To: design team
Subject: kick-off, desktop teaching arm

A firm that rents technology kits to schools by the term wants a small robot arm for pick-and-place lessons. It stands on a pupil's desk and is run from a PC. We plan 400 a year. Each unit goes through many classes, gets pushed about by hand, and comes back to a depot between hires.

What it must do:
- Turn, lift, reach out and grip, each under its own command. The gripper keeps its tilt to the table at every height and reach.
- Carry 50 g at least 200 mm from the turning axis, and turn through at least 150°.
- Grip parts 10 to 25 mm across.
- Return to a taught place within 5 mm at full reach.
- Work six hours a school day, indoors, at 10 to 35 °C.

Limits:
- Base, with its sockets and controls, within 160 × 100 mm. Whole arm under 1.2 kg.
- It stands free with its full load in any position. For lessons it also fixes to the customer's work boards. These have four M4 pan-head screws standing up on a 96 × 28 mm rectangle, with 7 mm under their heads, and an M4 threaded hole 6 mm behind the rear pair, 42 mm right of the centreline as seen from behind the arm.
- Supply is the customer's 12 V, 30 W adaptor with a 5.5 × 2.1 mm barrel plug. The PC link is RS-232 on a nine-pin D connector.
- A hand-operated stop cuts power to every drive. Nothing moves again until the PC commands it.
- With the power off, a pupil can push any arm joint to its end without jamming or breaking the mechanism.
- The depot changes any drive in 15 minutes with hand tools.

We have our own machining, sheet-metal and electronics benches. Outside suppliers do moulding, casting, printing, springs, plating and painting.

---

**What 50 g at arm's length asks of small drives**

The payload weighs 0.49 N. At this size I want one kind of bought drive throughout, so that the depot stocks one spare. A standard 40 × 20 mm RC servo stalls at 0.39 N·m on 5.75 V. I count on a third of that steadily, 0.13 N·m, because lessons last all day. Every joint has to fit under that figure.

With a 100 mm upper arm, a 119 mm forearm and the grip point 22 mm further on, the level arm reaches 229 mm from the turning axis. The shoulder sits 12 mm behind that axis.

**Keeping the gripper's tilt without a fifth drive**

A wrist servo could hold the tilt, but its 42 g at 119 mm adds 0.05 N·m to the elbow and needs another command. Instead, upper arm and forearm are each a parallelogram, with pivot pairs 20 mm apart, one above the other. The links keep the wrist bracket upright, and the gripper always points 35° down.

This also splits the load well. The shoulder servo feels the payload at 100 mm and the elbow servo feels it at 119 mm; neither feels the whole reach.

**Where the motors sit**

A servo at the elbow would need about 57 g more balance weight (42 × 100 / 74) and would hang more lead on the moving arm. Both arm servos therefore sit in the turret. Each drives through a 17 mm horn and a flat pushrod 46 mm long. The far one moves the boom. The near one turns a crank on the shoulder pin, and a tie rod inside the upper arm carries that motion one to one to the forearm.

- **Elbow:** the forearm pair should weigh about 32 g and the wrist with gripper 23 g. The torque is (50 + 23) × 119 + 32 × 60 = 10,600 g·mm, or 0.10 N·m against 0.13.
- **Shoulder:** 130 g at 100 mm and the 15 g stay at 50 mm make 0.13 N·m, which is all the servo has. So the boom gets a tail. The gripper servo (42 g at 53 mm) and a steel weight (85 g at 74 mm) give back 0.08 N·m and leave 0.05.
- **Swivel:** about 5 N turns on a plain ring of 21 mm mean radius. With friction of 0.2 that is 0.02 N·m.

**A turret that does not hang on a servo's gears**

The swivel servo stands under the base's top with its output upward. Carrying the turret on its spline would put every knock into plastic gears. The turret rests instead on an acetal ring 56 mm across. A turned aluminium hub passes through the ring, and its 40 mm flange catches an acetal washer under the steel top, so tilting loads go into the base. Two dowels take torque from the horn. Their load at stall is 0.39 / 0.016 = 24 N each.

The turret is two bent cheeks, 99 mm high and 46 mm apart over their outer faces. A one-piece U that deep and narrow would close on the brake's punch. A post between the cheeks ties them, using one screw of each servo.

**Gripping without stalling**

A gripper servo at the wrist would raise the elbow's load to 0.15 N·m, over its limit. It sits on the tail and pulls a 0.8 mm stranded wire through a nylon sheath. The wire turns the lower jaw, and gear teeth turn the upper one. A light spring opens them.

A servo that closes on a part would stall, and could pull 0.39 / 0.0065 = 60 N. So the sheath's rear end sits in a sprung plunger. It gives way from 10.5 N and reaches 20 N at full stroke. The servo then holds 20 × 6.5 mm × cos 25° = 0.12 N·m. If the sheath passes 60% of the pull, the pads press with at least (10.5 × 0.6 − 3.5) × 13 / 53 = 0.7 N. A 50 g part needs 0.35 N at a friction of 0.7.

**Slop at the fingertips**

The links turn on 3.95 mm stainless pins in bores of about 4 mm. If the forearm's 1.5 mm sheet ran directly on its pin, 0.05 mm of clearance would let its far end swing 0.05 / 1.5 × 119 = 4 mm each way, and the stay above would have to steady the gripper alone. A staked brass hub 23.75 mm long cuts that to 0.25 mm. Acetal bushes with collars space the shoulder, so it has no loose spacers to lose at the depot.

**Stops for pupils' hands**

Two feet on the boom stay land on the boom's flanges at 46° above and below level. The forearm meets the boom's web at 90° below and 30° above the boom's line, which keeps the tie rod off its dead centres. With the boom less than 20° up, the forearm's top edge meets the upper wrist pin's bush first, at about 70° below level. That bush is brass, because a plastic one could be crushed between edge and pin. The wrist bracket meets the forearm stay at 18° above level, before the sheath kinks. All of them work without power.

The tie rod is hollowed for the upper elbow pin, as it is at the shoulder. Over a desk's edge the arm can fold so far that a straight rod would stand 3.4 mm in that pin's way. On the desk, with the fingers pushed shut, the two could also touch.

**Making 400 a year**

Links, cheeks and base change little from one another in method: laser cut, bent with an inner radius of one thickness, pivots reamed, then powder coated. Moulds for so many different links would not suit this volume. Moving links are 1.5 mm aluminium 5052. The base is 1.2 mm steel, which puts mass low down. Most pivot faces have 0.25 mm of play before the 0.06 mm coat. Clinch nuts and standoffs go into bare sheet. Pins, hubs, collared bushes and the brass wrist bush are turned, and the acetal jaws are milled.

**Board, leads and the stop**

The control board lies on an open rear shelf, so the servo plugs are reached without opening the base. It makes 5.75 V at 4 A for the servos, enough for four at their 1 A stall. A toggle on the side wall cuts that rail at the converter's 12 V input. The controller sees it fall, ends the pulses and waits for the PC. Three servo leads hang in a slack loop behind the turret and enter through a grommet.

**Assembly and service**

The base comes first: ring, hub and cheeks, then the servo deck, four pillars and the pan with its board. The boom and linkage are clipped up on the bench and hung on the pins, which take push-on caps. The arm servos go in after the linkage, from outside. Once the shelf's cover is off, each comes out again with four screws, one clip and one plug. The wire is drawn taut with the pads 30 mm apart and clamped at the servo.

**Check against the brief**

- Separate motions, constant tilt: met, four drives and 35° down throughout.
- Reach: met, 229 mm. Turn: met, 170°.
- Payload: met on torque, with the elbow at 0.10 of 0.13 N·m. Grip on real parts is to be tested.
- Parts of 10 to 25 mm: met for opening, 30 mm. The jaws swing, so the pads are parallel only when fully open and hold small parts by their tips.
- Return within 5 mm: to be tested.
- Six-hour days at 10 to 35 °C: to be tested, above all the servos' plastic gears.
- Base: met, 140 × 86 mm over the serial socket and the toggle.
- Mass: met, about 950 g by estimate.
- Standing free: met by estimate. The turning mass has its centre about 22 mm from the axis at most, and the feet stand 27.5 mm out. About 150 g at full reach to the side would tip it.
- Work board: met, with four keyholes on 96 × 28 mm and a locking tab for the fifth screw, its hole 6 mm behind the rear pair and 42 mm to the right. The pan's top is 6.2 mm up, under heads at 7 mm.
- Supply and PC link: met on connectors. Power isn't shown yet: four stalled servos take 23 W and the logic 0.4 W, so the adaptor's 30 W are enough only if the converter is at least 78% efficient. That has to be measured at 4 A.
- Stop: open, because the arm sags when power is cut (see below). The toggle cuts all four drives and is rated 3 A. On its 12 V side four stalled servos draw 23 / 12 = 1.9 A before converter losses, and the adaptor gives 2.5 A at most. The restart program is to be tested.
- Pushing to the ends: to be tested at shoulder and elbow. Their stops spare the linkage, but the hand also turns the servos' plastic gears backwards. A load test must show that the narrow strip left in the tie rod above the elbow hub, about 2 mm wide, is strong enough. Missed at the swivel, which has only the stop inside its servo. A metal stop between turret and base must land before it; where has to be measured, and may cost some of the 170°.
- Drive change in 15 minutes: to be tested. The swivel servo is the slow one, since the base must be opened. An arm servo's plug is also a tight fit through the grommet beside the other leads.

Some weak spots remain. The arm sags when power is cut, because there are no brakes. The brief lets nothing move after a stop, so this stays open: the customer must say whether a sag is allowed, or shoulder and elbow need brakes or balance springs. With one finger below the part, it takes parts from a stand or an edge but cannot lift a cube off the bare table. For pick-and-place lessons that is open too: either the customer agrees to stands, or the jaws must be turned to close sideways. The open shelf leaves the board exposed to dust and dropped metal. A paper clip across the 12 V could burn a pupil, so the shelf needs a screwed-on cover. Its heat, its room under the boom's tail and a new path for the leads' slack loop, which now hangs into its place, have to be checked. The gripper's closing limit must be set on each unit, because the sheath shortens under load.

The model that follows doesn't show two changes yet, the shelf's cover and the swivel's metal stop. Both hold up its release: the cover for the pupils' safety, the stop because pupils will push the arm to its ends.

design.py (build123d, millimetres) builds the pieces and their assembly, and ends with product, the parts list, where each made piece names the folder of its shop programs. Its other words: bodies: what moves as one, the first standing still; joins: how the copies of a body hold; joints: a tree, each at 0 in the pose drawn; stops: copies that meet at the end of a range; loops: pins that close a linkage; couples: gears, screws, belts and cables; springs: their two ends; cables: drawn only; order: each copy with the way it comes from, and how far; show: about six seconds of the product at work; in_place: wound, tied or threaded where it sits; yearly: how many are made in a year; spec: the ratings, loads, sizes and flows of such a product; drives: what moves each axis; tools: tool points with their payload. Part 1 of 3:

FILE: design.py
"""A desktop teaching arm of folded sheet, with two parallelograms and four hobby servos."""
from math import acos, atan2, cos, degrees, hypot, radians, sin, sqrt, tan

from build123d import *


# ---- Pose. The arm points to -x; angles are above level
BASE_TURN = -12
BOOM_ANGLE = 20
FOREARM_ANGLE = -22
GRIPPER_ANGLE = -35
NEAR, FAR = -1, 1
SIDES = (NEAR, FAR)

# ---- Sheet. Every bend has an inner radius of one thickness
STEEL = 1.2
SHEET = 1.5
CORNER = 2
SMALL_CHAMFER = 0.3
M3_CLEAR, M4_CLEAR = 3.4, 4.5
CLINCH_HOLE, CLINCH_HEAD = 4.2, 4.4  # M3 clinch nuts and standoffs
COAT = 0.06  # powder, on each face
PLAY = 0.25  # endways, at each face of a pivot, before the coat

# ---- Standard hobby servo. Its output turns about z, the ears' underside is z = 0, the lead leaves at +x
SERVO_LENGTH, SERVO_WIDTH = 40.4, 20
SERVO_UP, SERVO_DOWN = 10, 26.7
SERVO_MIDDLE = -10.1
SERVO_EARS, SERVO_EAR = 54.5, 2.5
SERVO_GROMMET = 1.1  # flange of the rubber grommet on each face of an ear
SERVO_HOLES = [(SERVO_MIDDLE + x * 49.5 / 2, y * 5) for x in SIDES for y in SIDES]
SERVO_CASE_SCREWS = [(SERVO_MIDDLE + x * 17.5, y * 7.3) for x in SIDES for y in SIDES]
SERVO_WINDOW = (SERVO_LENGTH + 0.5, SERVO_WIDTH + 0.5)
SERVO_SEAT = SERVO_EAR + SERVO_GROMMET
SERVO_COLLAR = 11.6
SERVO_GEAR_COVER, SERVO_GEAR_COVER_AT = 10, 8
SERVO_LEAD = (SERVO_MIDDLE + SERVO_LENGTH / 2, 0, 4 - SERVO_DOWN)
SPLINE, SPLINE_TOP = 5.9, 15.4
HORN_TOP, HORN_THICK = 16.6, 2
HORN_ARM = 17
HORN_DISC = 20
HORN_PIN_RADIUS, HORN_WIRE_RADIUS = 8, 6.5

# ---- Base, in its own frame: x along it, the swivel axis at the origin
FOOT_HEIGHT = 5
PILLAR, DECK_STANDOFF, DECK_THREAD, BOARD_STANDOFF = 50, 25, 9.5, 22
PAN_TOP = FOOT_HEIGHT + STEEL
DECK_Z = PAN_TOP + PILLAR
BASE_TOP = DECK_Z + STEEL + DECK_STANDOFF
BASE_HEIGHT, SHELF_HEIGHT = 80, 26
BASE_BOTTOM = BASE_TOP - BASE_HEIGHT
SHELF_Z = BASE_BOTTOM + SHELF_HEIGHT
BASE_HALF = 34
BASE_FRONT, TOP_FRONT, TOP_REAR, SHELF_FRONT, BASE_REAR = -49, -31, 44, 54, 87
SEAM = 0.2
WALL_HALF = BASE_HALF - STEEL - SEAM
REAR_WALL = 28
REAR_SLOPE = degrees(atan2(BASE_TOP - SHELF_Z, SHELF_FRONT - TOP_REAR))
GROMMET_AT = (15, -20)  # down the rear wall and across it
SWITCH_AT = (-3, 26)  # x and z on the far wall, low and out of the tail's way
GROMMET_HOLE, SWITCH_HOLE, TOGGLE_THROW, LOCK_WASHER = 14, 6.2, 12.5, 0.5
PILLARS = [(x, y * 26) for x in (-22, 16) for y in SIDES]
FEET = [(x, y * 27.5) for x in (-40, 70) for y in SIDES]
BENCH_HOLES = [(x, y * 14) for x in (-34, 62) for y in SIDES]  # keyholes that slide under M4 pan heads in a work board
KEYHOLE, KEYHOLE_SLIDE = 9, 8
LOCK_X, LOCK_WIDTH, LOCK_REACH, LOCK_Z = 68, 14, 15, 0.5  # the far wall's tab, whose screw keeps the base in its keyholes
DECK_FRONT, DECK_STEP, DECK_REAR = -28, 22, 42

# ---- Control board, in the base's frame
BOARD_FRONT, BOARD_REAR, BOARD_HALF, BOARD_THICK = 22, 85, 31.5, 1.6
BOARD_Z = FOOT_HEIGHT + BOARD_STANDOFF
BOARD_TOP = BOARD_Z + BOARD_THICK
BOARD_HOLES = [(27, -27), (27, 27), (61, -27), (80, 27)]
SERIAL_AT = (BOARD_REAR, 6)  # nine-pin D socket, DIN 41652: the middle of its flange
SERIAL_PINS = [(-10.54, 2.77 * k) for k in range(-2, 3)] + [(-7.7, 2.77 * (k + 0.5)) for k in range(-2, 2)]
SERIAL_LOCKS = [(-9.12, y * 12.5) for y in SIDES]
CAPACITOR_AT, CAPACITOR_PITCH = (75.5, -21), 7.5
JACK_FRONT = 13.7
JACK_AT = (66, BOARD_HALF - JACK_FRONT)  # barrel socket 5.5 x 2.1: its centre pin's terminal
JACK_TABS = [Pos(0, 0), Pos(0, -6), Pos(4.7, -3) * Rot(0, 0, 90)]  # pin, sleeve and switch
HEADERS = [(55, 9.5 * k - 18) for k in range(4)]
HEADER_PITCH, HEADER_SEAT = 2.54, 3.2
SWITCH_HEADER = (42.7, 28)

# ---- Swivel bearing
RING_D = 56  # the centre of all that turns stays 6 inside its rim, with 50 g at full reach
RING_HEIGHT, RING_SPIGOT, RING_SPIGOT_DEPTH, RING_BORE = 2.5, 32, STEEL - 0.1, 28
TURRET_PILOT = 10
HUB_FLANGE, HUB_JOURNAL, HUB_PILOT, HUB_BORE = 40, RING_BORE - 0.1, TURRET_PILOT - 0.2, 6
THRUST_WASHER, SWIVEL_PLAY = 1, 0.5
TURRET_FLOOR = BASE_TOP + RING_HEIGHT
HUB_FLANGE_TOP = BASE_TOP - STEEL - THRUST_WASHER - SWIVEL_PLAY
SWIVEL_SERVO_Z = DECK_Z + STEEL + SERVO_GROMMET
HUB_RECESS, HUB_RECESS_DEPTH, HUB_LEAD_IN, HUB_HORN_GAP = HORN_DISC + 0.2, 4.5, 1, 0.5  # centres the horn before the drive pins meet it
HUB_BOTTOM = SWIVEL_SERVO_Z + HORN_TOP + HUB_HORN_GAP - HUB_RECESS_DEPTH
HUB_FLANGE_HEIGHT, HUB_HEIGHT = HUB_FLANGE_TOP - HUB_BOTTOM, TURRET_FLOOR - HUB_BOTTOM
HUB_SCREWS = [(x * 6, y * 6) for x in SIDES for y in SIDES]
DOWEL, DOWEL_PRESS, DOWEL_SLIP, DOWEL_LENGTH = 2, 1.98, 2.1, 8
DOWEL_DEPTH = DOWEL_LENGTH - HUB_HORN_GAP - HORN_THICK  # each dowel stops on the end of its reamed seat
DOWEL_DRILL, DOWEL_DRILL_DEPTH = 1.8, DOWEL_DEPTH + 0.5
DRIVE_PINS = [(x * HORN_PIN_RADIUS, 0) for x in SIDES]
CHEEK_DOWELS = [(x * 11, y * 3.5) for x in SIDES for y in SIDES]

# ---- Skeleton, as (x, z)
SWIVEL_SWING, BOOM_SWING, FOREARM_LOWEST, FOREARM_HIGHEST = 85, 45, -65, 15  # each way, and above level
BOOM_STOP = BOOM_SWING + 1  # each way, where the stay's feet come down on the boom
PITCH = 20  # between the two pins of shoulder, elbow and wrist
BOOM_LENGTH = 100
FOREARM_LENGTH = 119
PUSHROD_LENGTH = 46
SHOULDER = (12, BASE_TOP + 76)
SERVO_SET_FORWARD = 3
TURRET_SERVO = (SHOULDER[0] - SERVO_SET_FORWARD, SHOULDER[1] - sqrt(PUSHROD_LENGTH**2 - SERVO_SET_FORWARD**2))
PUSHROD_ANGLE = degrees(acos(SERVO_SET_FORWARD / PUSHROD_LENGTH))
LEVER, LEVER_LEAN = 13, 8  # of crank and forearm: length, and lean back from upright
ELBOW_RAISED = 30  # the forearm's upper stop, above the boom's line; its lower one is square to the boom

# ---- Pivots
PIN = 4  # the reamed holes
PIVOT_PIN, PIN_CHAMFER = PIN - 0.05, 0.5
BUSH_SEAT, BUSH_FLANGE, BUSH_PROUD, LONG_BUSH = 5.5, 0.75, 0.25, 6
BUSH_SHANK = SHEET + BUSH_PROUD
COLLAR_D, COLLAR_SHANK, COLLAR_BORE = 8, BUSH_SEAT + 0.06, PIN + 0.07  # turned bushes whose collars space the shoulder; the press closes the bore
WRIST_BUSH_SHANK, WRIST_BUSH_BORE = BUSH_SEAT + 0.04, PIN + 0.02  # brass; the press closes this bore too
ELBOW_HUB_SEAT, ELBOW_HUB_TUBE, ELBOW_HUB_STAKE = 6.5, 5.5, 0.5  # its step is staked into a countersink so deep
CAP_GAP, CAP_REACH = 0.1, 2.75
ROD_PIN, ROD_PIN_TIP = 3, 1
ROD_PIN_SHANK, ROD_PIN_PRESS = ROD_PIN - 0.05, ROD_PIN + 0.04
ROD_PIN_HEAD = (5, 0.8)  # across, high
ROD_CLIP, PLUNGER_CLIP, CLAMP_CLIP = (2.3, 6, 0.6), (3.2, 7, 0.6), (1.5, 4, 0.4)  # E-clips DIN 6799: groove, outside, thickness
CLIP_SLACK = 0.05
WASHER, ROD_PLAY = 0.5, 0.5
ROD_PIN_GRIP = 2 * (SHEET + 2 * COAT) + WASHER + ROD_PLAY  # two coated sheets, the washer between them, and the end play
ROD_PIN_END = ROD_CLIP[2] + CLIP_SLACK + ROD_PIN_TIP
ROD_PIN_LENGTH = ROD_PIN_GRIP + ROD_PIN_END
BOOM_PIN_HEX, BOOM_PIN_THREAD, BOOM_PIN_RUN_OUT = 6, 5, 1
ROD_END, ROD_WIDTH = 3.5, 5
TIE_ROD_BELLY, TIE_ROD_BELLY_AT, TIE_ROD_CLEAR, TIE_ROD_RELIEF = 5.6, 80, 0.4, 8
LINK_END = 5.5

# ---- Turret
TURRET_HALF, TURRET_REACH = 23, 35
CHEEK_FRONT_KNEE, CHEEK_REAR_KNEE = SHOULDER[1] - 30, SHOULDER[1] - 37
CHEEK_TOP = SHOULDER[1] + PITCH + LINK_END
CHEEK_HOLES = [(TURRET_SERVO[0] + x, TURRET_SERVO[1] + z) for x, z in SERVO_HOLES]
POST_AT = CHEEK_HOLES[2]  # the rear lower screws of both servos go into a post that ties the cheeks
CHEEK_NUTS = [hole for hole in CHEEK_HOLES if hole != POST_AT]
POST_D, POST_LENGTH, POST_THREAD, POST_DRILL = 8, 2 * (TURRET_HALF - SHEET), 8, 10

# ---- Links, each about its rear pivot, pointing to -x
BOOM_HALF, BOOM_WEB = 16, -8.5
WEB_SETBACK = 12
TAIL_TOP, TAIL_BOTTOM = 87, 94
BOOM_WINDOW = (-46, 18, 10.75)  # from, to, half width
SHEATH_TAB_X, SHEATH_TAB_Y, SHEATH_TAB_WIDTH = BOOM_WINDOW[1] - 2 * SHEET, 4, 10.5
TAIL_SERVO_X, TAIL_STANDOFF = 42.5, 10
TAIL_SERVO_Z = BOOM_WEB + TAIL_STANDOFF + SERVO_SEAT
WEIGHT_FRONT, WEIGHT_REAR, WEIGHT_WIDTH, WEIGHT_HEIGHT, WEIGHT_MITRE = 54, 90, 28, 12, 30
WEIGHT_SCREWS = [(85, y * 7) for y in SIDES]
WEIGHT_THREAD = 8
STAY_DEPTH, STAY_WEB_REAR = 12, -9
STAY_WINDOW = (-80, -21, 10)  # from, to, half width
STAY_FOOT = round(PITCH * cos(radians(BOOM_STOP)) - LINK_END - 2 * COAT, 1)  # below its rear pin, behind the cheeks
FOREARM_HALF = 11
FOREARM_STAY_TOP, FOREARM_STAY_BOTTOM, FOREARM_STAY_WEB = 6.5, -4.5, (8 - FOREARM_LENGTH, -15)
NOTCH = (-26, -16, 0.5)  # from, to, top
FOREARM_TOP, FOREARM_BOTTOM = 4, -9
FOREARM_LIP, FOREARM_LIP_EDGE = (17 - FOREARM_LENGTH, -6.5), -5.5
HEEL, HEEL_HEIGHT = (6, 14), 4  # the forearm's face that comes down on the boom's web: from and to, behind the elbow
LEVER_Y = 7.5  # outer face of the crank's legs and of the forearm's web
CRANK_WEB, CRANK_WEB_ANGLE = 9, -40  # its distance and direction from the pin
ELBOW_LINK_WIDTH = 10
TIE_X, TIE_Y, TIE_SPAN, TIE_LOOP, TIE_SLOT = -38, -3.5, 4, 5, (3.5, 1.5)
SHEATH_SLOT, SHEATH_SLOT_WIDTH = (20 - FOREARM_LENGTH, 58 - FOREARM_LENGTH), 4

# ---- Wrist and gripper
WRIST_HALF, WRIST_END = 5.5, 5
WRIST_WALL, WRIST_WALL_EDGES, WIRE_ANGLE = 15.5, (8.5, 18.5), 15
JAW_HALF, JAW_HUB, JAW_BACK, JAW_PIVOT_HOLE = 3.75, 4.5, 1, 4.1
JAW_LEVER, JAW_LEVER_TIP, JAW_LEVER_WIDTH, JAW_TRAVEL = 13, 15, 3, 25
JAW_CORNER, TOOTH_FACE = 0.75, 2.5
MODULE, TEETH, BACKLASH = 1.25, 16, 0.2  # 20 degree involute
FINGER_GAP, FINGER_WIDTH, FINGER_THICK = 32, 10, 3
FINGER_TIP, FINGER_HEEL, JAW_NOSE = -33, 3, -16.5  # along the gripper, from the middle of the wrist
FINGER_SCREWS = (-12.5, -0.5)
FINGER_HOLE, JAW_PILOT, JAW_PILOT_DEPTH = 2.4, 1.7, 7.5  # for tapping screws 2.2
PAD_LENGTH, PAD_THICK = 13, 1

# ---- The gripper's wire, from the tail servo to the lower jaw
WIRE, WIRE_HOLE, WIRE_EYE, WIRE_Y, SHEATH = 0.8, 1, 1.2, -0.8, 2
NIPPLE, NIPPLE_SEAT = 2.4, 1.9  # the swaged ball, and its countersink in the lever
CLAMP_D, CLAMP_HEIGHT, CLAMP_EYE, CLAMP_SPIGOT, CLAMP_SCREW = 5, 6.5, 3, 2, 3
CLAMP_GRIP = HORN_THICK + 0.1
SHEATH_TAB_Z = TAIL_SERVO_Z - HORN_TOP - CLAMP_EYE
FERRULE_D, FERRULE_LENGTH, FERRULE_SEAT, FERRULE_SOCKET = 4, 4, 3, 3
FERRULE_SPIGOT, FERRULE_SPIGOT_LENGTH, FERRULE_BORE = FERRULE_SEAT + 0.06, SHEET + SMALL_CHAMFER, SHEATH + 0.1
FERRULE_NOSE, FERRULE_NOSE_LENGTH = 1.8, 7.5
RETURN_SPRING = {"wire": 0.3, "outer": 2.6, "active_coils": 20, "free_length": 19.5, "fitted_length": 14.7}  # 1.6 N open, 3.5 N shut
GRIP_SPRING = {"wire": 0.8, "outer": 7, "active_coils": 10, "free_length": 24, "fitted_length": 18}  # 10.5 N, and 20 N at the wire's whole stroke
PLUNGER_HEAD, PLUNGER_GUIDE, PLUNGER_SOCKET, PLUNGER_TRAVEL = (7, 1.5), 5, 19, 6
PLUNGER_SHOULDER = PLUNGER_HEAD[1] + GRIP_SPRING["fitted_length"] - PLUNGER_TRAVEL
PLUNGER_GRIP = PLUNGER_SHOULDER + PLUNGER_TRAVEL + LONG_BUSH
PLUNGER_LENGTH = PLUNGER_GRIP + PLUNGER_CLIP[2] + CLIP_SLACK + 1.2

UP = (Align.CENTER, Align.CENTER, Align.MIN)
DOWN = (Align.CENTER, Align.CENTER, Align.MAX)


def polar(radius, angle, about=(0, 0)):
    return (about[0] + radius * cos(radians(angle)), about[1] + radius * sin(radians(angle)))


def above(point):
    """The upper pin of a pair."""
    return (point[0], point[1] + PITCH)


ELBOW = polar(BOOM_LENGTH, 180 - BOOM_ANGLE, SHOULDER)
WRIST = polar(FOREARM_LENGTH, 180 - FOREARM_ANGLE, ELBOW)
FOREARM_LEVER = polar(LEVER, 90 - LEVER_LEAN + FOREARM_ANGLE)
CRANK_PINS = {NEAR: polar(HORN_ARM, 180 - CRANK_WEB_ANGLE), FAR: polar(LEVER, 90 - LEVER_LEAN - CRANK_WEB_ANGLE)}
WRIST_PINS = [(0, 0), polar(PITCH, 90 - WIRE_ANGLE)]
LOWER, UPPER = -1, 1
MESH_ANGLE = 90 + GRIPPER_ANGLE
JAW_PIVOT = {jaw: polar(jaw * PITCH / 2, MESH_ANGLE) for jaw in (LOWER, UPPER)}
JAW_SEAT = FINGER_GAP / 2 - JAW_PIVOT[UPPER][1]
JAW_LEVER_ANGLE, JAW_LEVER_FACE = MESH_ANGLE + WIRE_ANGLE + JAW_TRAVEL / 2, JAW_HALF - TOOTH_FACE - PLAY
LEVER_EYE = Plane(Rot(0, -JAW_LEVER_ANGLE, 0) * Pos(JAW_LEVER, WIRE_Y, JAW_LEVER_WIDTH / 2))  # on the lever's front, facing out
TOOTH_TIP, TOOTH_ROOT = MODULE * (TEETH / 2 + 1), MODULE * (TEETH / 2 - 1.25)
ROD_Y = LEVER_Y + WASHER  # inner face of both pushrods
BOOM_PIN_BODY, BOOM_PIN_GRIP = BOOM_HALF - ROD_Y - 2 * SHEET - PLAY, SHEET + 2 * PLAY
BOOM_PIN_LENGTH = BOOM_PIN_BODY + BOOM_PIN_GRIP + ROD_PIN_END
SHOULDER_COLLAR, CRANK_COLLAR = TURRET_HALF - SHEET - PLAY - BOOM_HALF, BOOM_HALF - BUSH_SHANK - PLAY - LEVER_Y
CAP_FACES = {"shoulder": (-TURRET_HALF, TURRET_HALF), "elbow": (-BOOM_HALF - BUSH_PROUD, BOOM_HALF + BUSH_PROUD),
             "upper wrist": (-FOREARM_HALF - BUSH_FLANGE, FOREARM_HALF + BUSH_FLANGE), "lower wrist": (-WRIST_HALF, LEVER_Y + BUSH_FLANGE)}
PIN_LENGTH = {name: round(2 * (far - near + 2 * (CAP_GAP + CAP_REACH))) / 2 for name, (near, far) in CAP_FACES.items()}
REAR_FACE = Plane(Pos(TOP_REAR, 0, BASE_TOP) * Rot(0, REAR_SLOPE, 0))
FAR_FACE = Plane((SWITCH_AT[0], BASE_HALF, SWITCH_AT[1]), x_dir=(0, 0, -1), z_dir=(0, 1, 0))
ELBOW_LINK_Y = FOREARM_HALF + BUSH_FLANGE + PLAY
ELBOW_HUB_HALF = ELBOW_LINK_Y - PLAY / 2
ELBOW_HUB_COLLAR, ELBOW_HUB_SHANK = ELBOW_HUB_HALF - LEVER_Y, ELBOW_HUB_HALF + LEVER_Y


# ---- Sketches that several pieces share
def upright(y):
    """The plane of a side view at y: its sketch is (x, z), and it extrudes toward -y."""
    return Plane.XZ.offset(-y)


def strip(plane, corners, thickness):
    """Section of bent sheet. Its outer face runs through corners, turning left."""
    outer = [Vector(corner) for corner in corners]
    lefts = [Vector(a.Y - b.Y, b.X - a.X).normalized() for a, b in zip(outer, outer[1:])]
    inner = [corner + (a + b) * thickness / (1 + a.dot(b)) for corner, a, b in zip(outer, lefts[:1] + lefts, lefts + lefts[-1:])]
    with BuildSketch(plane) as section:
        Polygon(*outer, *reversed(inner), align=None)
        for face, radius in ((inner, thickness), (outer, 2 * thickness)):
            fillet([section.vertices().sort_by_distance(corner)[0] for corner in face[1:-1]], radius)
    return section.sketch


def channel(x, half, web, edge, thickness=SHEET):
    """Section at x of a channel whose web's outer face lies at z = web, and whose flanges end at z = edge."""
    way = 1 if edge > web else -1
    return strip(Plane.YZ.offset(x), [(-way * half, edge), (-way * half, web), (way * half, web), (way * half, edge)], thickness)


def mouths(part, diameter, *faces):
    """The rims of a link's pivot holes that lie in these planes of y."""
    rims = part.edges().filter_by(GeomType.CIRCLE).filter_by(lambda rim: rim.is_closed and abs(2 * rim.radius - diameter) < 0.01)
    return rims.filter_by(lambda rim: any(abs(rim.arc_center.Y - y) < 0.01 for y in faces))


def span(x0, x1, y0, y1):
    """A rectangle by its limits."""
    return Pos((x0 + x1) / 2, (y0 + y1) / 2) * Face.make_rect(abs(x1 - x0), abs(y1 - y0))


def fan(radius, start, end):
    """A slice of a disc, counter-clockwise from start to end."""
    with BuildSketch() as sector:
        with BuildLine():
            arc = CenterArc((0, 0), radius, start, end - start)
            Polyline(arc @ 1, (0, 0), arc @ 0)
        make_face()
    return sector.sketch


def tangent_band(a, radius_a, b, radius_b):
    """Two discs and the tapered band between them."""
    way = degrees(atan2(b[1] - a[1], b[0] - a[0]))
    spread = degrees(acos((radius_a - radius_b) / hypot(b[0] - a[0], b[1] - a[1])))
    with BuildSketch() as band:
        Polygon(polar(radius_a, way - spread, a), polar(radius_b, way - spread, b), polar(radius_b, way + spread, b), polar(radius_a, way + spread, a),
                align=None)
        for centre, radius in ((a, radius_a), (b, radius_b)):
            with Locations(centre):
                Circle(radius)
    return band.sketch


def toothed_sector(jaw):
    """Three teeth between four gaps, about the line to the other jaw's pin."""
    step, pitch_radius = 360 / TEETH, MODULE * TEETH / 2
    base = pitch_radius * cos(radians(20))
    involute = lambda r: degrees(tan(acos(base / r)) - acos(base / r))
    half_gap = lambda r: step / 4 + degrees(BACKLASH / 4 / pitch_radius) + involute(r) - involute(pitch_radius)
    first = MESH_ANGLE - 1.25 * step if jaw == LOWER else MESH_ANGLE + 180 - 2.25 * step
    with BuildSketch() as gap:
        with BuildLine():
            flanks = [ThreePointArc(*[polar(r, side * half_gap(r)) for r in (base, pitch_radius + 0.2, TOOTH_TIP + 0.1)]) for side in SIDES]
            ThreePointArc(flanks[0] @ 0, (TOOTH_ROOT, 0), flanks[1] @ 0)
            Polyline(flanks[0] @ 1, (TOOTH_TIP + 1, 0), flanks[1] @ 1)
        make_face()
    with BuildSketch() as sector:
        add(fan(TOOTH_TIP, first, first + 3 * step))
        with PolarLocations(0, 4, first, 4 * step):
            add(gap.sketch, mode=Mode.SUBTRACT)
    return sector.sketch


# ---- Base
def make_base_shell():
    bend = 2 * STEEL
    front_slope = degrees(atan2(BASE_TOP - SHELF_Z, TOP_FRONT - BASE_FRONT))
    top_from, top_to = TOP_FRONT + bend * tan(radians(front_slope / 2)), TOP_REAR - bend * tan(radians(REAR_SLOPE / 2))
    crown = [polar(REAR_WALL, -REAR_SLOPE, (TOP_REAR, BASE_TOP)), (TOP_REAR, BASE_TOP), (TOP_FRONT, BASE_TOP), (BASE_FRONT, SHELF_Z), (BASE_FRONT, BASE_BOTTOM)]
    with BuildPart() as shell:
        extrude(strip(Plane.XZ, crown, STEEL), amount=WALL_HALF, both=True)
        with Locations(*[(0, side * BASE_HALF, BASE_TOP) for side in SIDES]):
            Box(3 * BASE_REAR, 2 * bend, 4 * bend, mode=Mode.SUBTRACT)  # corner reliefs
        for side in SIDES:
            with BuildSketch(upright(side * (BASE_HALF - STEEL / 2))) as wall:
                Polygon((BASE_FRONT, BASE_BOTTOM), (BASE_REAR, BASE_BOTTOM), (BASE_REAR, SHELF_Z), (SHELF_FRONT, SHELF_Z), (TOP_REAR, BASE_TOP),
                        (TOP_FRONT, BASE_TOP), (BASE_FRONT, SHELF_Z), align=None)
                fillet(wall.vertices().filter_by(lambda v: v.Y < SHELF_Z + 1), CORNER)
                add(span(BASE_FRONT, BASE_REAR, BASE_TOP - bend, BASE_TOP), mode=Mode.SUBTRACT)
            extrude(amount=STEEL / 2, both=True)
        extrude(channel(top_from, BASE_HALF, BASE_TOP, BASE_TOP - 2 * bend, STEEL), amount=top_to - top_from, dir=(1, 0, 0))
        with BuildSketch(Plane.XY.offset(BASE_TOP)):
            Circle((RING_SPIGOT + 0.2) / 2)
            with Locations(*PILLARS):
                Circle(CLINCH_HOLE / 2)
        extrude(amount=-STEEL, mode=Mode.SUBTRACT)
        for face, place, hole in ((REAR_FACE, GROMMET_AT, GROMMET_HOLE), (FAR_FACE, (0, 0), SWITCH_HOLE)):
            with BuildSketch(face):
                with Locations(place):
                    Circle(hole / 2)
            extrude(amount=-STEEL, mode=Mode.SUBTRACT)
        root, inside, tip = LOCK_Z + bend + STEEL, BASE_HALF - STEEL, BASE_HALF + LOCK_REACH  # the locking tab, between its reliefs
        with Locations((LOCK_X, BASE_HALF, root)):
            Box(LOCK_WIDTH + 2 * STEEL, 2 * bend, root, align=DOWN, mode=Mode.SUBTRACT)
        extrude(strip(Plane.YZ.offset(LOCK_X), [(inside, root + 1), (inside, LOCK_Z), (tip, LOCK_Z)], STEEL), amount=LOCK_WIDTH / 2, both=True)
        fillet(shell.edges().filter_by(Axis.Z).group_by(Axis.Y)[-1], CORNER)
        with BuildSketch(Plane.XY.offset(LOCK_Z)):
            with Locations((LOCK_X, tip - LOCK_WIDTH / 2)):
                Circle(M4_CLEAR / 2)
        extrude(amount=STEEL, mode=Mode.SUBTRACT)
    return shell.part


def make_base_pan():  # closes the underside and the shelf's end
    with BuildPart() as pan:
        extrude(strip(Plane.XZ, [(BASE_FRONT + STEEL + SEAM, FOOT_HEIGHT), (BASE_REAR, FOOT_HEIGHT), (BASE_REAR, SHELF_Z)], STEEL), amount=WALL_HALF, both=True)
        with BuildSketch(Plane.XY.offset(FOOT_HEIGHT)):
            for places, hole in ((PILLARS, M3_CLEAR), (BOARD_HOLES, CLINCH_HOLE)):
                with Locations(*places):
                    Circle(hole / 2)
            with Locations(*BENCH_HOLES):
                SlotCenterPoint((KEYHOLE_SLIDE / 2, 0), (0, 0), M4_CLEAR)
                with Locations((KEYHOLE_SLIDE, 0)):
                    Circle(KEYHOLE / 2)
        extrude(amount=STEEL, mode=Mode.SUBTRACT)
    return pan.part


def make_servo_deck():
    with BuildPart() as deck:
        with BuildSketch() as plate:
            add(span(DECK_FRONT, DECK_STEP, -BOARD_HALF, BOARD_HALF))
            add(span(DECK_STEP, DECK_REAR, -SERVO_WIDTH * 0.75, SERVO_WIDTH * 0.75))
            fillet(plate.vertices(), CORNER)
            with Locations((-SERVO_MIDDLE, 0)):
                Rectangle(*SERVO_WINDOW, mode=Mode.SUBTRACT)
            with Locations(*[(-x, y) for x, y in SERVO_HOLES]):
                Circle(CLINCH_HOLE / 2, mode=Mode.SUBTRACT)
            with Locations(*PILLARS):
                Circle(M3_CLEAR / 2, mode=Mode.SUBTRACT)
        extrude(amount=STEEL)
    return deck.part


def make_control_board():
    with BuildPart() as board:
        with BuildSketch():
            with Locations(((BOARD_FRONT + BOARD_REAR) / 2, 0)):
                RectangleRounded(BOARD_REAR - BOARD_FRONT, 2 * BOARD_HALF, CORNER)
            with Locations(*BOARD_HOLES, *[(SERIAL_AT[0] + x, SERIAL_AT[1] + y) for x, y in SERIAL_LOCKS]):
                Circle(3.2 / 2, mode=Mode.SUBTRACT)
            with Locations(SERIAL_AT), Locations(*SERIAL_PINS):
                Circle(1 / 2, mode=Mode.SUBTRACT)
            with Locations(*HEADERS), GridLocations(1, HEADER_PITCH, 1, 3):
                Circle(1.2 / 2, mode=Mode.SUBTRACT)
            with Locations(CAPACITOR_AT), GridLocations(CAPACITOR_PITCH, 1, 2, 1):
                Circle(1.2 / 2, mode=Mode.SUBTRACT)
            with Locations(SWITCH_HEADER), GridLocations(HEADER_PITCH, 1, 2, 1):
                Circle(1.2 / 2, mode=Mode.SUBTRACT)
            with Locations(Location(JACK_AT, 180)), Locations(*JACK_TABS):
                SlotOverall(3, 1, mode=Mode.SUBTRACT)
        extrude(amount=BOARD_THICK)
    return board.part


# ---- Swivel and turret
def make_thrust_ring():
    with BuildPart() as ring:
        Cylinder(RING_D / 2, RING_HEIGHT, align=UP)
        Cylinder(RING_SPIGOT / 2, RING_SPIGOT_DEPTH, align=DOWN)
        Hole(RING_BORE / 2)
        chamfer(ring.edges().group_by(Axis.Z)[0], SMALL_CHAMFER)
    return ring.part


def make_thrust_washer():
    with BuildPart() as washer:
        with BuildSketch():
            Circle(HUB_FLANGE / 2)
            Circle((RING_BORE + 0.3) / 2, mode=Mode.SUBTRACT)
        extrude(amount=THRUST_WASHER)
    return washer.part


def make_swivel_hub():
    with BuildPart() as hub:
        Cylinder(HUB_FLANGE / 2, HUB_FLANGE_HEIGHT, align=UP)
        Cylinder(HUB_JOURNAL / 2, HUB_HEIGHT, align=UP)
        Cylinder(HUB_PILOT / 2, HUB_HEIGHT + SHEET, align=UP)
        chamfer([rims.sort_by(SortBy.RADIUS)[-1] for rims in hub.edges().filter_by(GeomType.CIRCLE).group_by(Axis.Z)], SMALL_CHAMFER)
        Hole(HUB_BORE / 2)
        Cylinder(HUB_RECESS / 2, HUB_RECESS_DEPTH, align=UP, mode=Mode.SUBTRACT)
        chamfer(hub.edges().group_by(Axis.Z)[0].sort_by(SortBy.RADIUS)[0], HUB_LEAD_IN)
        with BuildSketch(Plane.XY.offset(HUB_RECESS_DEPTH)):
            with Locations(*HUB_SCREWS):
                Circle(3 / 2)
        extrude(amount=HUB_HEIGHT, mode=Mode.SUBTRACT)
        with Locations(*[Pos(x, y, HUB_RECESS_DEPTH) * Rot(180, 0, 0) for x, y in DRIVE_PINS], *[Pos(x, y, HUB_HEIGHT) for x, y in CHEEK_DOWELS]):
            CounterBoreHole(DOWEL_DRILL / 2, DOWEL_PRESS / 2, DOWEL_DEPTH, DOWEL_DRILL_DEPTH)
    return hub.part


def make_near_cheek():  # the turret is two cheeks whose feet meet, since no brake folds so deep a U
    knee = TURRET_FLOOR + 2 * SHEET
    with BuildPart() as cheek:
        with BuildSketch(upright(SHEET - TURRET_HALF)) as plate:
            Polygon((-TURRET_REACH, knee), (TURRET_REACH, knee), (TURRET_REACH, CHEEK_REAR_KNEE), (SHOULDER[0] + LINK_END, CHEEK_TOP),
                    (SHOULDER[0] - LINK_END, CHEEK_TOP), (-TURRET_REACH, CHEEK_FRONT_KNEE), align=None)
            fillet(plate.vertices().filter_by(lambda v: v.Y > knee + 1), CORNER)
            with Locations(SHOULDER, above(SHOULDER)):
                Circle(PIN / 2, mode=Mode.SUBTRACT)
            with Locations((TURRET_SERVO[0] + SERVO_MIDDLE, TURRET_SERVO[1])):
                Rectangle(*SERVO_WINDOW, mode=Mode.SUBTRACT)
            with Locations(*CHEEK_NUTS):
                Circle(CLINCH_HOLE / 2, mode=Mode.SUBTRACT)
            with Locations(POST_AT):
                Circle(M3_CLEAR / 2, mode=Mode.SUBTRACT)
        extrude(amount=SHEET)
        extrude(strip(Plane.YZ, [(-TURRET_HALF, knee + 1), (-TURRET_HALF, TURRET_FLOOR), (-0.1, TURRET_FLOOR)], SHEET), amount=TURRET_REACH, both=True)
        with BuildSketch(Plane.XY.offset(TURRET_FLOOR)):
            Circle(TURRET_PILOT / 2)
            with Locations(*HUB_SCREWS):
                Circle(M3_CLEAR / 2)
            with Locations(*CHEEK_DOWELS):
                Circle(DOWEL_SLIP / 2)
        extrude(amount=SHEET, mode=Mode.SUBTRACT)
        chamfer(mouths(cheek, PIN, -TURRET_HALF), SMALL_CHAMFER)
    return cheek.part


def make_far_cheek():
    near = make_near_cheek()
    with BuildPart() as cheek:
        mirror(near, about=Plane.XZ)
    return cheek.part


def make_turret_post():
    with BuildPart() as post:
        Cylinder(POST_D / 2, POST_LENGTH)
        chamfer(post.edges().filter_by(GeomType.CIRCLE), SMALL_CHAMFER)
        with Locations(*[Rot(turn, 0, 0) * Pos(0, 0, POST_LENGTH / 2) for turn in (0, 180)]):
            CounterBoreHole(2.5 / 2, 3 / 2, POST_THREAD, POST_DRILL)
    return post.part


# ---- Links
def make_boom():
    """The upper arm's lower link, with its tail. The front end of its web is the forearm's stop, both ways."""
    knee, front = BOOM_WEB + 2 * SHEET, -FOREARM_BOTTOM - BOOM_LENGTH
    start, end, half = BOOM_WINDOW
    with BuildPart() as boom:
        for side in SIDES:
            with BuildSketch(upright(side * (BOOM_HALF - SHEET / 2))) as flange:
                Polygon((-BOOM_LENGTH, knee), (TAIL_BOTTOM, knee), (TAIL_BOTTOM, knee + 1), (TAIL_TOP, LINK_END), (-BOOM_LENGTH, LINK_END), align=None)
                fillet(flange.vertices().group_by(Axis.Y)[-1].sort_by(Axis.X)[-1], 1)
                with Locations((-BOOM_LENGTH, 0)):
                    Circle(LINK_END)
                with Locations((0, 0), (-BOOM_LENGTH, 0)):
                    Circle(BUSH_SEAT / 2, mode=Mode.SUBTRACT)
            extrude(amount=SHEET / 2, both=True)
        extrude(channel(front, BOOM_HALF, BOOM_WEB, knee + 1), amount=TAIL_BOTTOM - front, dir=(1, 0, 0))
        with BuildSketch(upright(BOOM_HALF)):
            with Locations((-HORN_ARM, 0)):
                Circle(ROD_PIN / 2)
        extrude(amount=SHEET, mode=Mode.SUBTRACT)
        with BuildSketch(Plane.XY.offset(BOOM_WEB)) as openings:
            add(span(start, end, -half, half))
            fillet(openings.vertices().group_by(Axis.X)[0], CORNER)
            with Locations((TAIL_SERVO_X, 0)):
                add(tangent_band((0, 0), HORN_DISC / 2 + 0.5, (SERVO_GEAR_COVER_AT, 0),
                                 SERVO_GEAR_COVER / 2 + 0.5))  # passes the horn and the servo's gear cover
                with Locations(*[(-x, y) for x, y in SERVO_HOLES]):
                    Circle(CLINCH_HOLE / 2)
            with Locations(*WEIGHT_SCREWS):
                Circle(M3_CLEAR / 2)
        extrude(amount=SHEET, mode=Mode.SUBTRACT)
        web_top, tab_end = BOOM_WEB + SHEET, SHEATH_TAB_Z - SHEATH_TAB_WIDTH / 2  # the plunger's tab, bent down from the window's edge
        bend = strip(upright(SHEATH_TAB_Y), [(end + 1, web_top), (SHEATH_TAB_X, web_top), (SHEATH_TAB_X, tab_end)], SHEET)
        extrude(bend, amount=SHEATH_TAB_WIDTH / 2, both=True)
        with BuildSketch(Plane.YZ.offset(SHEATH_TAB_X)):
            with Locations((SHEATH_TAB_Y, SHEATH_TAB_Z)):
                Circle(BUSH_SEAT / 2)
        extrude(amount=SHEET, mode=Mode.SUBTRACT)
    return boom.part


def make_boom_stay():
    """The upper arm's upper link. Its feet meet the edges of the boom's flanges, and are the shoulder's stop, both ways."""
    top, front = STAY_DEPTH / 2, WEB_SETBACK - BOOM_LENGTH
    start, end, half = STAY_WINDOW
    with BuildPart() as stay:
        for side in SIDES:
            with BuildSketch(upright(side * (BOOM_HALF - SHEET / 2))) as flange:
                add(span(-BOOM_LENGTH, 0, -top, top - 2 * SHEET))
                add(span(-top, top, -STAY_FOOT, 0))
                fillet(flange.vertices().group_by(Axis.Y)[0], CORNER)
                with Locations((0, 0), (-BOOM_LENGTH, 0)):
                    Circle(top)
                    Circle(BUSH_SEAT / 2, mode=Mode.SUBTRACT)
            extrude(amount=SHEET / 2, both=True)
        extrude(channel(front, BOOM_HALF, top, 0), amount=STAY_WEB_REAR - front, dir=(1, 0, 0))
        with BuildSketch(Plane.XY.offset(top)) as window:
            add(span(start, end, -half, half))
            fillet(window.vertices(), CORNER)
        extrude(amount=-SHEET, mode=Mode.SUBTRACT)
    return stay.part


def make_elbow_link():  # slides on the elbow's pins, captive between the flanges of their bushes
    with BuildPart() as link:
        with BuildSketch():
            with Locations((0, PITCH / 2)):
                SlotCenterToCenter(PITCH, ELBOW_LINK_WIDTH, rotation=90)
            with Locations((0, 0), (0, PITCH)):
                Circle(PIN / 2, mode=Mode.SUBTRACT)
        extrude(amount=SHEET)
        chamfer(link.faces().sort_by(Axis.Z)[-1].inner_wires().edges(), SMALL_CHAMFER)
    return link.part


def make_forearm():
    """The driven lower link: an angle section, with the tie rod's lever at its elbow. Folded, its lip meets the boom's web; raised, its heel does."""
    knee, web_top = FOREARM_BOTTOM + 2 * SHEET, BOOM_WEB + SHEET
    heel = [polar(along, ELBOW_RAISED, polar(web_top + up, ELBOW_RAISED + 90)) for along, up in ((HEEL[0], 0), (HEEL[1], 0), (HEEL[1], HEEL_HEIGHT))]
    with BuildPart() as forearm:
        with BuildSketch(upright(LEVER_Y)) as web:
            Polygon((-FOREARM_LENGTH, -LINK_END), (FOREARM_LIP[0], knee), (0, knee), *heel, FOREARM_LEVER, (0, FOREARM_TOP),
                    (-FOREARM_LENGTH, FOREARM_TOP), align=None)
            fillet([web.vertices().sort_by_distance(corner)[0] for corner in heel[1:]], 1)
            add(tangent_band((0, 0), LINK_END, FOREARM_LEVER, ROD_END))
            Circle(ELBOW_HUB_SEAT / 2, mode=Mode.SUBTRACT)
            with Locations((-FOREARM_LENGTH, 0)):
                Circle(LINK_END)
                Circle(BUSH_SEAT / 2, mode=Mode.SUBTRACT)
            with Locations(FOREARM_LEVER):
                Circle(ROD_PIN / 2, mode=Mode.SUBTRACT)
        extrude(amount=SHEET)
        lip = [(FOREARM_LIP_EDGE, FOREARM_BOTTOM), (LEVER_Y, FOREARM_BOTTOM), (LEVER_Y, 0)]
        extrude(strip(Plane.YZ.offset(FOREARM_LIP[0]), lip, SHEET), amount=FOREARM_LIP[1] - FOREARM_LIP[0], dir=(1, 0, 0))
        with BuildSketch(Plane.XY.offset(FOREARM_BOTTOM)):
            with Locations((TIE_X, TIE_Y + (TIE_SPAN + TIE_SLOT[1]) / 2)):
                Rectangle(*TIE_SLOT)
            with Locations((sum(SHEATH_SLOT) / 2, WIRE_Y)):  # the sheath dips through it as the forearm folds down
                RectangleRounded(SHEATH_SLOT[1] - SHEATH_SLOT[0], SHEATH_SLOT_WIDTH, 1)
        extrude(amount=SHEET, mode=Mode.SUBTRACT)
        chamfer(mouths(forearm, BUSH_SEAT, LEVER_Y) + mouths(forearm, ROD_PIN, LEVER_Y), SMALL_CHAMFER)
        chamfer(mouths(forearm, ELBOW_HUB_SEAT, LEVER_Y - SHEET), ELBOW_HUB_STAKE)
    return forearm.part


def make_forearm_stay():
    knee = FOREARM_STAY_TOP - 2 * SHEET
    start, end = FOREARM_STAY_WEB
    with BuildPart() as stay:
        for side in SIDES:
            with BuildSketch(upright(side * (FOREARM_HALF - SHEET / 2))) as flange:
                add(span(-FOREARM_LENGTH, 0, FOREARM_STAY_BOTTOM, knee))
                add(span(NOTCH[0], NOTCH[1], FOREARM_STAY_BOTTOM, NOTCH[2]), mode=Mode.SUBTRACT)  # passes the lower elbow pin as the forearm folds down
                fillet(flange.vertices().filter_by_position(Axis.X, NOTCH[0], NOTCH[1]), 1.5)
                with Locations((0, 0), (-FOREARM_LENGTH, 0)):
                    Circle(LINK_END)
                    Circle(BUSH_SEAT / 2, mode=Mode.SUBTRACT)
            extrude(amount=SHEET / 2, both=True)
        extrude(channel(start, FOREARM_HALF, FOREARM_STAY_TOP, knee - 1), amount=end - start, dir=(1, 0, 0))
        chamfer(mouths(stay, BUSH_SEAT, -FOREARM_HALF, FOREARM_HALF), SMALL_CHAMFER)
    return stay.part


def make_elbow_crank():  # turns freely on the shoulder pin, its web toward +x
    knee, half = CRANK_WEB - 2 * SHEET, LINK_END - 1
    with BuildPart() as crank:
        for side in SIDES:
            with BuildSketch(upright(side * (LEVER_Y - SHEET / 2))):
                add(tangent_band((0, 0), LINK_END, CRANK_PINS[side], ROD_END))
                add(span(0, knee, -half, half))
                Circle(BUSH_SEAT / 2, mode=Mode.SUBTRACT)
                with Locations(CRANK_PINS[side]):
                    Circle(ROD_PIN / 2, mode=Mode.SUBTRACT)
            extrude(amount=SHEET / 2, both=True)
        web = [(knee - 1, -LEVER_Y), (CRANK_WEB, -LEVER_Y), (CRANK_WEB, LEVER_Y), (knee - 1, LEVER_Y)]
        extrude(strip(Plane.XY, web, SHEET), amount=half, both=True)
        chamfer(mouths(crank, BUSH_SEAT, -LEVER_Y, LEVER_Y) + mouths(crank, ROD_PIN, -LEVER_Y, LEVER_Y), SMALL_CHAMFER)
    return crank.part


def make_pushrod():
    with BuildPart() as rod:
        with BuildSketch():
            add(span(0, PUSHROD_LENGTH, -ROD_WIDTH / 2, ROD_WIDTH / 2))
            with Locations((0, 0), (PUSHROD_LENGTH, 0)):
                Circle(ROD_END)
                Circle(ROD_PIN / 2, mode=Mode.SUBTRACT)
        extrude(amount=SHEET)
        chamfer(rod.faces().sort_by(Axis.Z)[-1].inner_wires().edges(), SMALL_CHAMFER)
    return rod.part


def make_tie_rod():
    """Scalloped for the upper shoulder pin at the boom's highest, for the lower one at the forearm's upper stop, and for the upper elbow pin at the boom's lowest."""
    half, end = ROD_WIDTH / 2, BOOM_LENGTH
    lower_pin = polar(-LEVER, 90 - LEVER_LEAN + FOREARM_ANGLE - ELBOW_RAISED, (end, 0))
    with BuildPart() as rod:
        with BuildSketch():
            Polygon((0, -half - 0.5), (TIE_ROD_BELLY_AT, -TIE_ROD_BELLY), (end, -ROD_END), (end, half - 1), (0, half), align=None)
            with Locations(polar(PITCH, 90 + BOOM_SWING, (end, 0)), polar(PITCH, 90 - BOOM_STOP)):
                Circle(LEVER + PIN / 2 + TIE_ROD_CLEAR, mode=Mode.SUBTRACT)
            with Locations(polar(TIE_ROD_RELIEF - PIN / 2 - TIE_ROD_CLEAR, -90, lower_pin)):
                Circle(TIE_ROD_RELIEF, mode=Mode.SUBTRACT)
            with Locations((0, 0), (end, 0)):
                Circle(ROD_END)
                Circle(ROD_PIN / 2, mode=Mode.SUBTRACT)
        extrude(amount=SHEET)
        chamfer(rod.faces().sort_by(Axis.Z)[0].inner_wires().edges(), SMALL_CHAMFER)
    return rod.part


def make_balance_weight():
    run = WEIGHT_HEIGHT * tan(radians(WEIGHT_MITRE))
    with BuildPart() as weight:
        with BuildSketch(Plane.XZ):
            Polygon((WEIGHT_FRONT, 0), (WEIGHT_FRONT + run, -WEIGHT_HEIGHT), (WEIGHT_REAR, -WEIGHT_HEIGHT), (WEIGHT_REAR, 0), align=None)
        extrude(amount=WEIGHT_WIDTH / 2, both=True)
        with Locations(*WEIGHT_SCREWS):
            Hole(3 / 2, WEIGHT_THREAD)
            Hole(2.5 / 2)
    return weight.part


# ---- Wrist and gripper
def make_wrist_bracket():  # x runs back along the gripper's wire
    """As the forearm rises, its wall's top meets the forearm stay's web, and is the stop that keeps the sheath from kinking."""
    knee, (low, high) = WRIST_WALL - 2 * SHEET, WRIST_WALL_EDGES
    with BuildPart() as bracket:
        for side in SIDES:
            with BuildSketch(upright(side * (WRIST_HALF - SHEET / 2))):
                add(tangent_band(WRIST_PINS[0], WRIST_END, WRIST_PINS[1], WRIST_END))
                Polygon((0, 0), polar(WRIST_END, -40), (knee, low), (knee, high), polar(WRIST_END, 20, WRIST_PINS[1]), WRIST_PINS[1], align=None)
                with Locations(*WRIST_PINS):
                    Circle(PIN / 2, mode=Mode.SUBTRACT)
            extrude(amount=SHEET / 2, both=True)
        wall = [(knee - 1, -WRIST_HALF), (WRIST_WALL, -WRIST_HALF), (WRIST_WALL, WRIST_HALF), (knee - 1, WRIST_HALF)]
        extrude(strip(Plane.XY.offset(low), wall, SHEET), amount=high - low, dir=(0, 0, 1))
        with BuildSketch(Plane.YZ.offset(WRIST_WALL)):
            with Locations((WIRE_Y, JAW_LEVER)):
                Circle(FERRULE_SEAT / 2)
        extrude(amount=-SHEET, mode=Mode.SUBTRACT)
        chamfer(mouths(bracket, PIN, -WRIST_HALF), SMALL_CHAMFER)
    return bracket.part


def jaw_pilots(jaw):
    """Where the finger's screws enter a jaw."""
    return [(x - JAW_PIVOT[jaw][0], 0, jaw * JAW_SEAT) for x in FINGER_SCREWS]


def make_upper_jaw():  # its teeth take the far side, and leave the near side to the lower jaw's lever
    nose = JAW_NOSE - JAW_PIVOT[UPPER][0]
    with BuildPart() as jaw:
        with BuildSketch(Plane.XZ):
            Polygon((nose, JAW_BACK), (0, JAW_BACK), polar(JAW_HUB, 40), (FINGER_HEEL - JAW_PIVOT[UPPER][0], JAW_SEAT), (nose, JAW_SEAT), align=None)
            Circle(JAW_HUB)
        extrude(amount=JAW_HALF, both=True)
        with BuildSketch(upright(JAW_HALF)):
            add(toothed_sector(UPPER))
            add(fan(TOOTH_ROOT, 160, 220))
        extrude(amount=TOOTH_FACE)
        with Locations(Plane.XZ):
            Hole(JAW_PIVOT_HOLE / 2)
        chamfer(mouths(jaw, JAW_PIVOT_HOLE, -JAW_HALF), SMALL_CHAMFER)
        with Locations(*jaw_pilots(UPPER)):
            Hole(JAW_PILOT / 2, JAW_PILOT_DEPTH)
    return jaw.part


def make_lower_jaw():
    nose, heel = JAW_NOSE - JAW_PIVOT[LOWER][0], FINGER_HEEL - JAW_PIVOT[LOWER][0]
    with BuildPart() as jaw:
        with BuildSketch(Plane.XZ):
            Polygon((nose, -JAW_SEAT), (heel, -JAW_SEAT), (TOOTH_ROOT, 0), (0, 0), (0, -JAW_BACK), (nose, -JAW_BACK), align=None)
            Circle(JAW_HUB)
            add(fan(TOOTH_ROOT, 0, 200))
            add(toothed_sector(LOWER))
        extrude(amount=JAW_HALF, both=True)
        with BuildSketch(upright(JAW_LEVER_FACE)) as lever:  # the wire's lever, on a shroud beside the teeth
            add(fan(TOOTH_TIP, MESH_ANGLE - 25, JAW_LEVER_ANGLE))
            Rectangle(JAW_LEVER_TIP, JAW_LEVER_WIDTH, rotation=JAW_LEVER_ANGLE, align=(Align.MIN, Align.CENTER))
            fillet(lever.vertices().sort_by_distance(polar(JAW_LEVER, JAW_LEVER_ANGLE))[:3], JAW_CORNER)
        extrude(amount=JAW_HALF + JAW_LEVER_FACE)
        with Locations(LEVER_EYE):
            CounterSinkHole(WIRE_EYE / 2, NIPPLE_SEAT / 2, JAW_LEVER_WIDTH + 1, 90)
        with Locations(Plane.XZ):
            Hole(JAW_PIVOT_HOLE / 2)
        chamfer(mouths(jaw, JAW_PIVOT_HOLE, JAW_HALF), SMALL_CHAMFER)
        with Locations(*[Pos(place) * Rot(180, 0, 0) for place in jaw_pilots(LOWER)]):
            Hole(JAW_PILOT / 2, JAW_PILOT_DEPTH)
    return jaw.part


def make_finger():
    with BuildPart() as finger:
        with BuildSketch() as blade:
            add(span(FINGER_TIP, FINGER_HEEL, -FINGER_WIDTH / 2, FINGER_WIDTH / 2))
            fillet(blade.vertices(), CORNER)
            with Locations(*[(x, 0) for x in FINGER_SCREWS]):
                Circle(FINGER_HOLE / 2, mode=Mode.SUBTRACT)
        extrude(amount=FINGER_THICK)
    return finger.part


def make_finger_pad():
    with BuildPart() as pad:
        with BuildSketch():
            RectangleRounded(PAD_LENGTH, FINGER_WIDTH, CORNER)
        extrude(amount=PAD_THICK)
    return pad.part


def make_ferrule():  # pressed into the bracket; the sheath is glued into its socket, and its nose guides the return spring
    with BuildPart() as ferrule:
        Cylinder(FERRULE_D / 2, FERRULE_LENGTH, align=UP)
        Cylinder(FERRULE_SPIGOT / 2, FERRULE_SPIGOT_LENGTH, align=DOWN)
        chamfer(ferrule.edges().group_by(Axis.Z)[0], SMALL_CHAMFER)
        Cylinder(FERRULE_NOSE / 2, FERRULE_SPIGOT_LENGTH + FERRULE_NOSE_LENGTH, align=DOWN)
        with Locations((0, 0, FERRULE_LENGTH)):
            CounterBoreHole(WIRE_HOLE / 2, FERRULE_BORE / 2, FERRULE_SOCKET)
    return ferrule.part


def make_sheath_plunger():  # takes the sheath's rear end, and gives way against the grip spring once the pads bear
    with BuildPart() as plunger:
        Cylinder(PLUNGER_HEAD[0] / 2, PLUNGER_HEAD[1], align=UP)
        Cylinder(PLUNGER_GUIDE / 2, PLUNGER_SHOULDER, align=UP)
        Cylinder(PIVOT_PIN / 2, PLUNGER_LENGTH, align=UP)
        chamfer(plunger.edges().group_by(Axis.Z)[-1], SMALL_CHAMFER)
        add(groove(PLUNGER_CLIP, PLUNGER_GRIP), mode=Mode.SUBTRACT)
        with Locations(Rot(180, 0, 0)):
            CounterBoreHole(WIRE_EYE / 2, FERRULE_BORE / 2, PLUNGER_SOCKET)
        with Locations((0, 0, PLUNGER_LENGTH)):
            CounterSinkHole(WIRE_EYE / 2, WIRE_EYE / 2 + SMALL_CHAMFER, 1, 90)
    return plunger.part


def coil(spring):
    return make_tube(spring["outer"], spring["outer"] - 2 * spring["wire"], spring["fitted_length"])


def make_return_spring():  # round the wire, between ferrule and lever: it opens the jaws
    return coil(RETURN_SPRING)


def make_grip_spring():
    return coil(GRIP_SPRING)

# ---- Pins and turned bushes
def groove(clip, z):
    """What a shaft loses to the groove of an E-clip, from z upward."""
    root, outside, thickness = clip
    return Pos(0, 0, z) * make_tube(outside, root, thickness + CLIP_SLACK)


def pivot_pin(name):
    with BuildPart() as pin:
        Cylinder(PIVOT_PIN / 2, PIN_LENGTH[name])
        chamfer(pin.edges().filter_by(GeomType.CIRCLE), PIN_CHAMFER)
    return pin.part


def make_shoulder_pin():
    return pivot_pin("shoulder")


def make_elbow_pin():
    return pivot_pin("elbow")


def make_upper_wrist_pin():
    return pivot_pin("upper wrist")


def make_lower_wrist_pin():
    return pivot_pin("lower wrist")


def make_rod_pin():  # pressed in up to its head, so that it stands fast in the first of its two links
    with BuildPart() as pin:
        Cylinder(ROD_PIN_HEAD[0] / 2, ROD_PIN_HEAD[1], align=DOWN)
        Cylinder(ROD_PIN_PRESS / 2, SHEET, align=UP)
        Cylinder(ROD_PIN_SHANK / 2, ROD_PIN_LENGTH, align=UP)
        chamfer(pin.edges().group_by(Axis.Z)[-1], SMALL_CHAMFER)
        add(groove(ROD_CLIP, ROD_PIN_GRIP), mode=Mode.SUBTRACT)
    return pin.part


def make_boom_pin():
    """A stud whose hexagon a nut clamps to the boom's flange, at z = 0; the shoulder's pushrod runs on its end."""
    with BuildPart() as pin:
        with BuildSketch():
            RegularPolygon(BOOM_PIN_HEX / 2, 6, major_radius=False)
        extrude(amount=BOOM_PIN_BODY)
        Cylinder(3 / 2, BOOM_PIN_THREAD, align=DOWN)
        Cylinder(ROD_PIN_SHANK / 2, BOOM_PIN_LENGTH, align=UP)
        chamfer([pin.edges().group_by(Axis.Z)[end][0] for end in (0, -1)], SMALL_CHAMFER)
        add(groove(ROD_CLIP, BOOM_PIN_BODY + BOOM_PIN_GRIP), mode=Mode.SUBTRACT)
    return pin.part


def collar_bush(collar):
    """Its collar stands on z = 0, and its shank is pressed into the link."""
    with BuildPart() as bush:
        Cylinder(COLLAR_D / 2, collar, align=UP)
        Cylinder(COLLAR_SHANK / 2, BUSH_SHANK, align=DOWN)
        Hole(COLLAR_BORE / 2)
        chamfer([rim for end in (0, -1) for rim in bush.edges().group_by(Axis.Z)[end]], SMALL_CHAMFER)
    return bush.part


def make_shoulder_bush():  # spaces boom and stay from the cheeks
    return collar_bush(SHOULDER_COLLAR)


def make_crank_bush():  # spaces the crank from the boom
    return collar_bush(CRANK_COLLAR)


def make_wrist_bush():  # on the upper wrist pin's far side, where the forearm's top edge lands as it folds down
    return make_bush(LONG_BUSH - BUSH_FLANGE, WRIST_BUSH_SHANK, WRIST_BUSH_BORE)


def elbow_hub(seat, seat_length):
    """Its collar stands on z = 0, and its seat and tube pass through the forearm."""
    with BuildPart() as hub:
        Cylinder(COLLAR_D / 2, ELBOW_HUB_COLLAR, align=UP)
        Cylinder(seat / 2, seat_length, align=DOWN)
        Cylinder(ELBOW_HUB_TUBE / 2, ELBOW_HUB_SHANK, align=DOWN)
        Hole(PIN / 2)
        chamfer([rim for end in (0, -1) for rim in hub.edges().group_by(Axis.Z)[end]], SMALL_CHAMFER)
    return hub.part


def make_elbow_hub():  # staked into the forearm, it bears on the whole pin between the elbow links
    turned = elbow_hub(ELBOW_HUB_SEAT, SHEET)
    with BuildPart() as hub:
        add(turned)
        with Locations((0, 0, -SHEET)):
            Cone(ELBOW_HUB_SEAT / 2 + ELBOW_HUB_STAKE, ELBOW_HUB_SEAT / 2, ELBOW_HUB_STAKE, align=UP)
        Hole(PIN / 2)
    return hub.part


# ---- Bought parts
def make_servo_case():
    with BuildPart() as case:
        with BuildSketch(Plane.XY.offset(-SERVO_DOWN)):
            with Locations((SERVO_MIDDLE, 0)):
                RectangleRounded(SERVO_LENGTH, SERVO_WIDTH, 1)
        extrude(amount=SERVO_DOWN + SERVO_UP)
        for z in (-3, 5 - SERVO_DOWN):  # seams between lid, middle and floor
            with BuildSketch(Plane.XY.offset(z)):
                with Locations((SERVO_MIDDLE, 0)):
                    Rectangle(SERVO_LENGTH + 1, SERVO_WIDTH + 1)
                    RectangleRounded(SERVO_LENGTH - 0.5, SERVO_WIDTH - 0.5, 0.75, mode=Mode.SUBTRACT)
            extrude(amount=0.25, mode=Mode.SUBTRACT)
        with BuildSketch():
            with Locations((SERVO_MIDDLE, 0)):
                RectangleRounded(SERVO_EARS, SERVO_WIDTH - 1, 1.5)
        extrude(amount=SERVO_EAR)
        with Locations(*[(x, y, SERVO_EAR / 2) for x, y in SERVO_HOLES]):  # grommets and their eyelets, as fitted
            Cylinder(6.5 / 2, SERVO_EAR + 2 * SERVO_GROMMET)
            Hole(3.2 / 2)
        with BuildSketch(Plane.XY.offset(SERVO_UP)):
            Circle(13 / 2)
            with Locations((-SERVO_GEAR_COVER_AT, 0)):
                Circle(SERVO_GEAR_COVER / 2)
        extrude(amount=SERVO_COLLAR - SERVO_UP)
        with Locations((0, 0, SERVO_COLLAR)):
            Hole((SPLINE + 0.1) / 2, 6)
        with Locations(SERVO_LEAD):
            Box(3, 4.5, 2, mode=Mode.SUBTRACT)
        with Locations(*[(x, y, -SERVO_DOWN) for x, y in SERVO_CASE_SCREWS]):
            Cylinder(4 / 2, 1.5, align=UP, mode=Mode.SUBTRACT)
    return case.part


def make_servo_screws():
    """The heads of the four screws that close a servo's case."""
    with BuildPart() as screws:
        with Locations(*[(x, y, 0.2 - SERVO_DOWN) for x, y in SERVO_CASE_SCREWS]):
            Cylinder(3.6 / 2, 1.3, align=UP)
            Box(2.2, 0.5, 1.4, mode=Mode.SUBTRACT)
            Box(0.5, 2.2, 1.4, mode=Mode.SUBTRACT)
    return screws.part


def make_servo_output():
    with BuildPart() as output:
        with Locations((0, 0, SPLINE_TOP)):
            Cylinder(SPLINE / 2, SPLINE_TOP - SERVO_COLLAR + 5.9, align=DOWN)
            with PolarLocations(SPLINE / 2, 25):
                Box(0.6, 0.3, 3.3, align=DOWN, mode=Mode.SUBTRACT)
    return output.part


def horn(outline):
    """A horn with its hub and centre screw, at its height on the servo. Its holes in use are drilled out in a jig that holds it by its spline."""
    with BuildPart() as part:
        extrude(Pos(0, 0, HORN_TOP) * outline, amount=HORN_THICK, dir=(0, 0, -1))
        with Locations((0, 0, HORN_TOP)):
            Cylinder(SPLINE / 2 + 1.2, HORN_TOP - SERVO_COLLAR - 0.5, align=DOWN)
            Cylinder(5.4 / 2, 1.5, align=UP)
        with Locations((0, 0, SPLINE_TOP)):
            Cylinder(SPLINE / 2, SPLINE_TOP - SERVO_COLLAR, align=DOWN, mode=Mode.SUBTRACT)
        with Locations((0, 0, HORN_TOP + 1.5)):
            Box(3.4, 0.7, 2, mode=Mode.SUBTRACT)
            Box(0.7, 3.4, 2, mode=Mode.SUBTRACT)
    return part.part


def make_arm_horn():
    with BuildSketch() as arm:
        add(tangent_band((0, 0), SPLINE / 2 + 1.5, (-HORN_ARM, 0), ROD_END))
        with Locations((-HORN_ARM, 0)):
            Circle(ROD_PIN / 2, mode=Mode.SUBTRACT)
    return horn(arm.sketch)


def make_disc_horn():
    with BuildSketch() as disc:
        Circle(HORN_DISC / 2)
        with Locations(*DRIVE_PINS):
            Circle(DOWEL / 2, mode=Mode.SUBTRACT)
        with Locations((0, HORN_WIRE_RADIUS)):
            Circle((CLAMP_SPIGOT + 0.05) / 2, mode=Mode.SUBTRACT)
    return horn(disc.sketch)
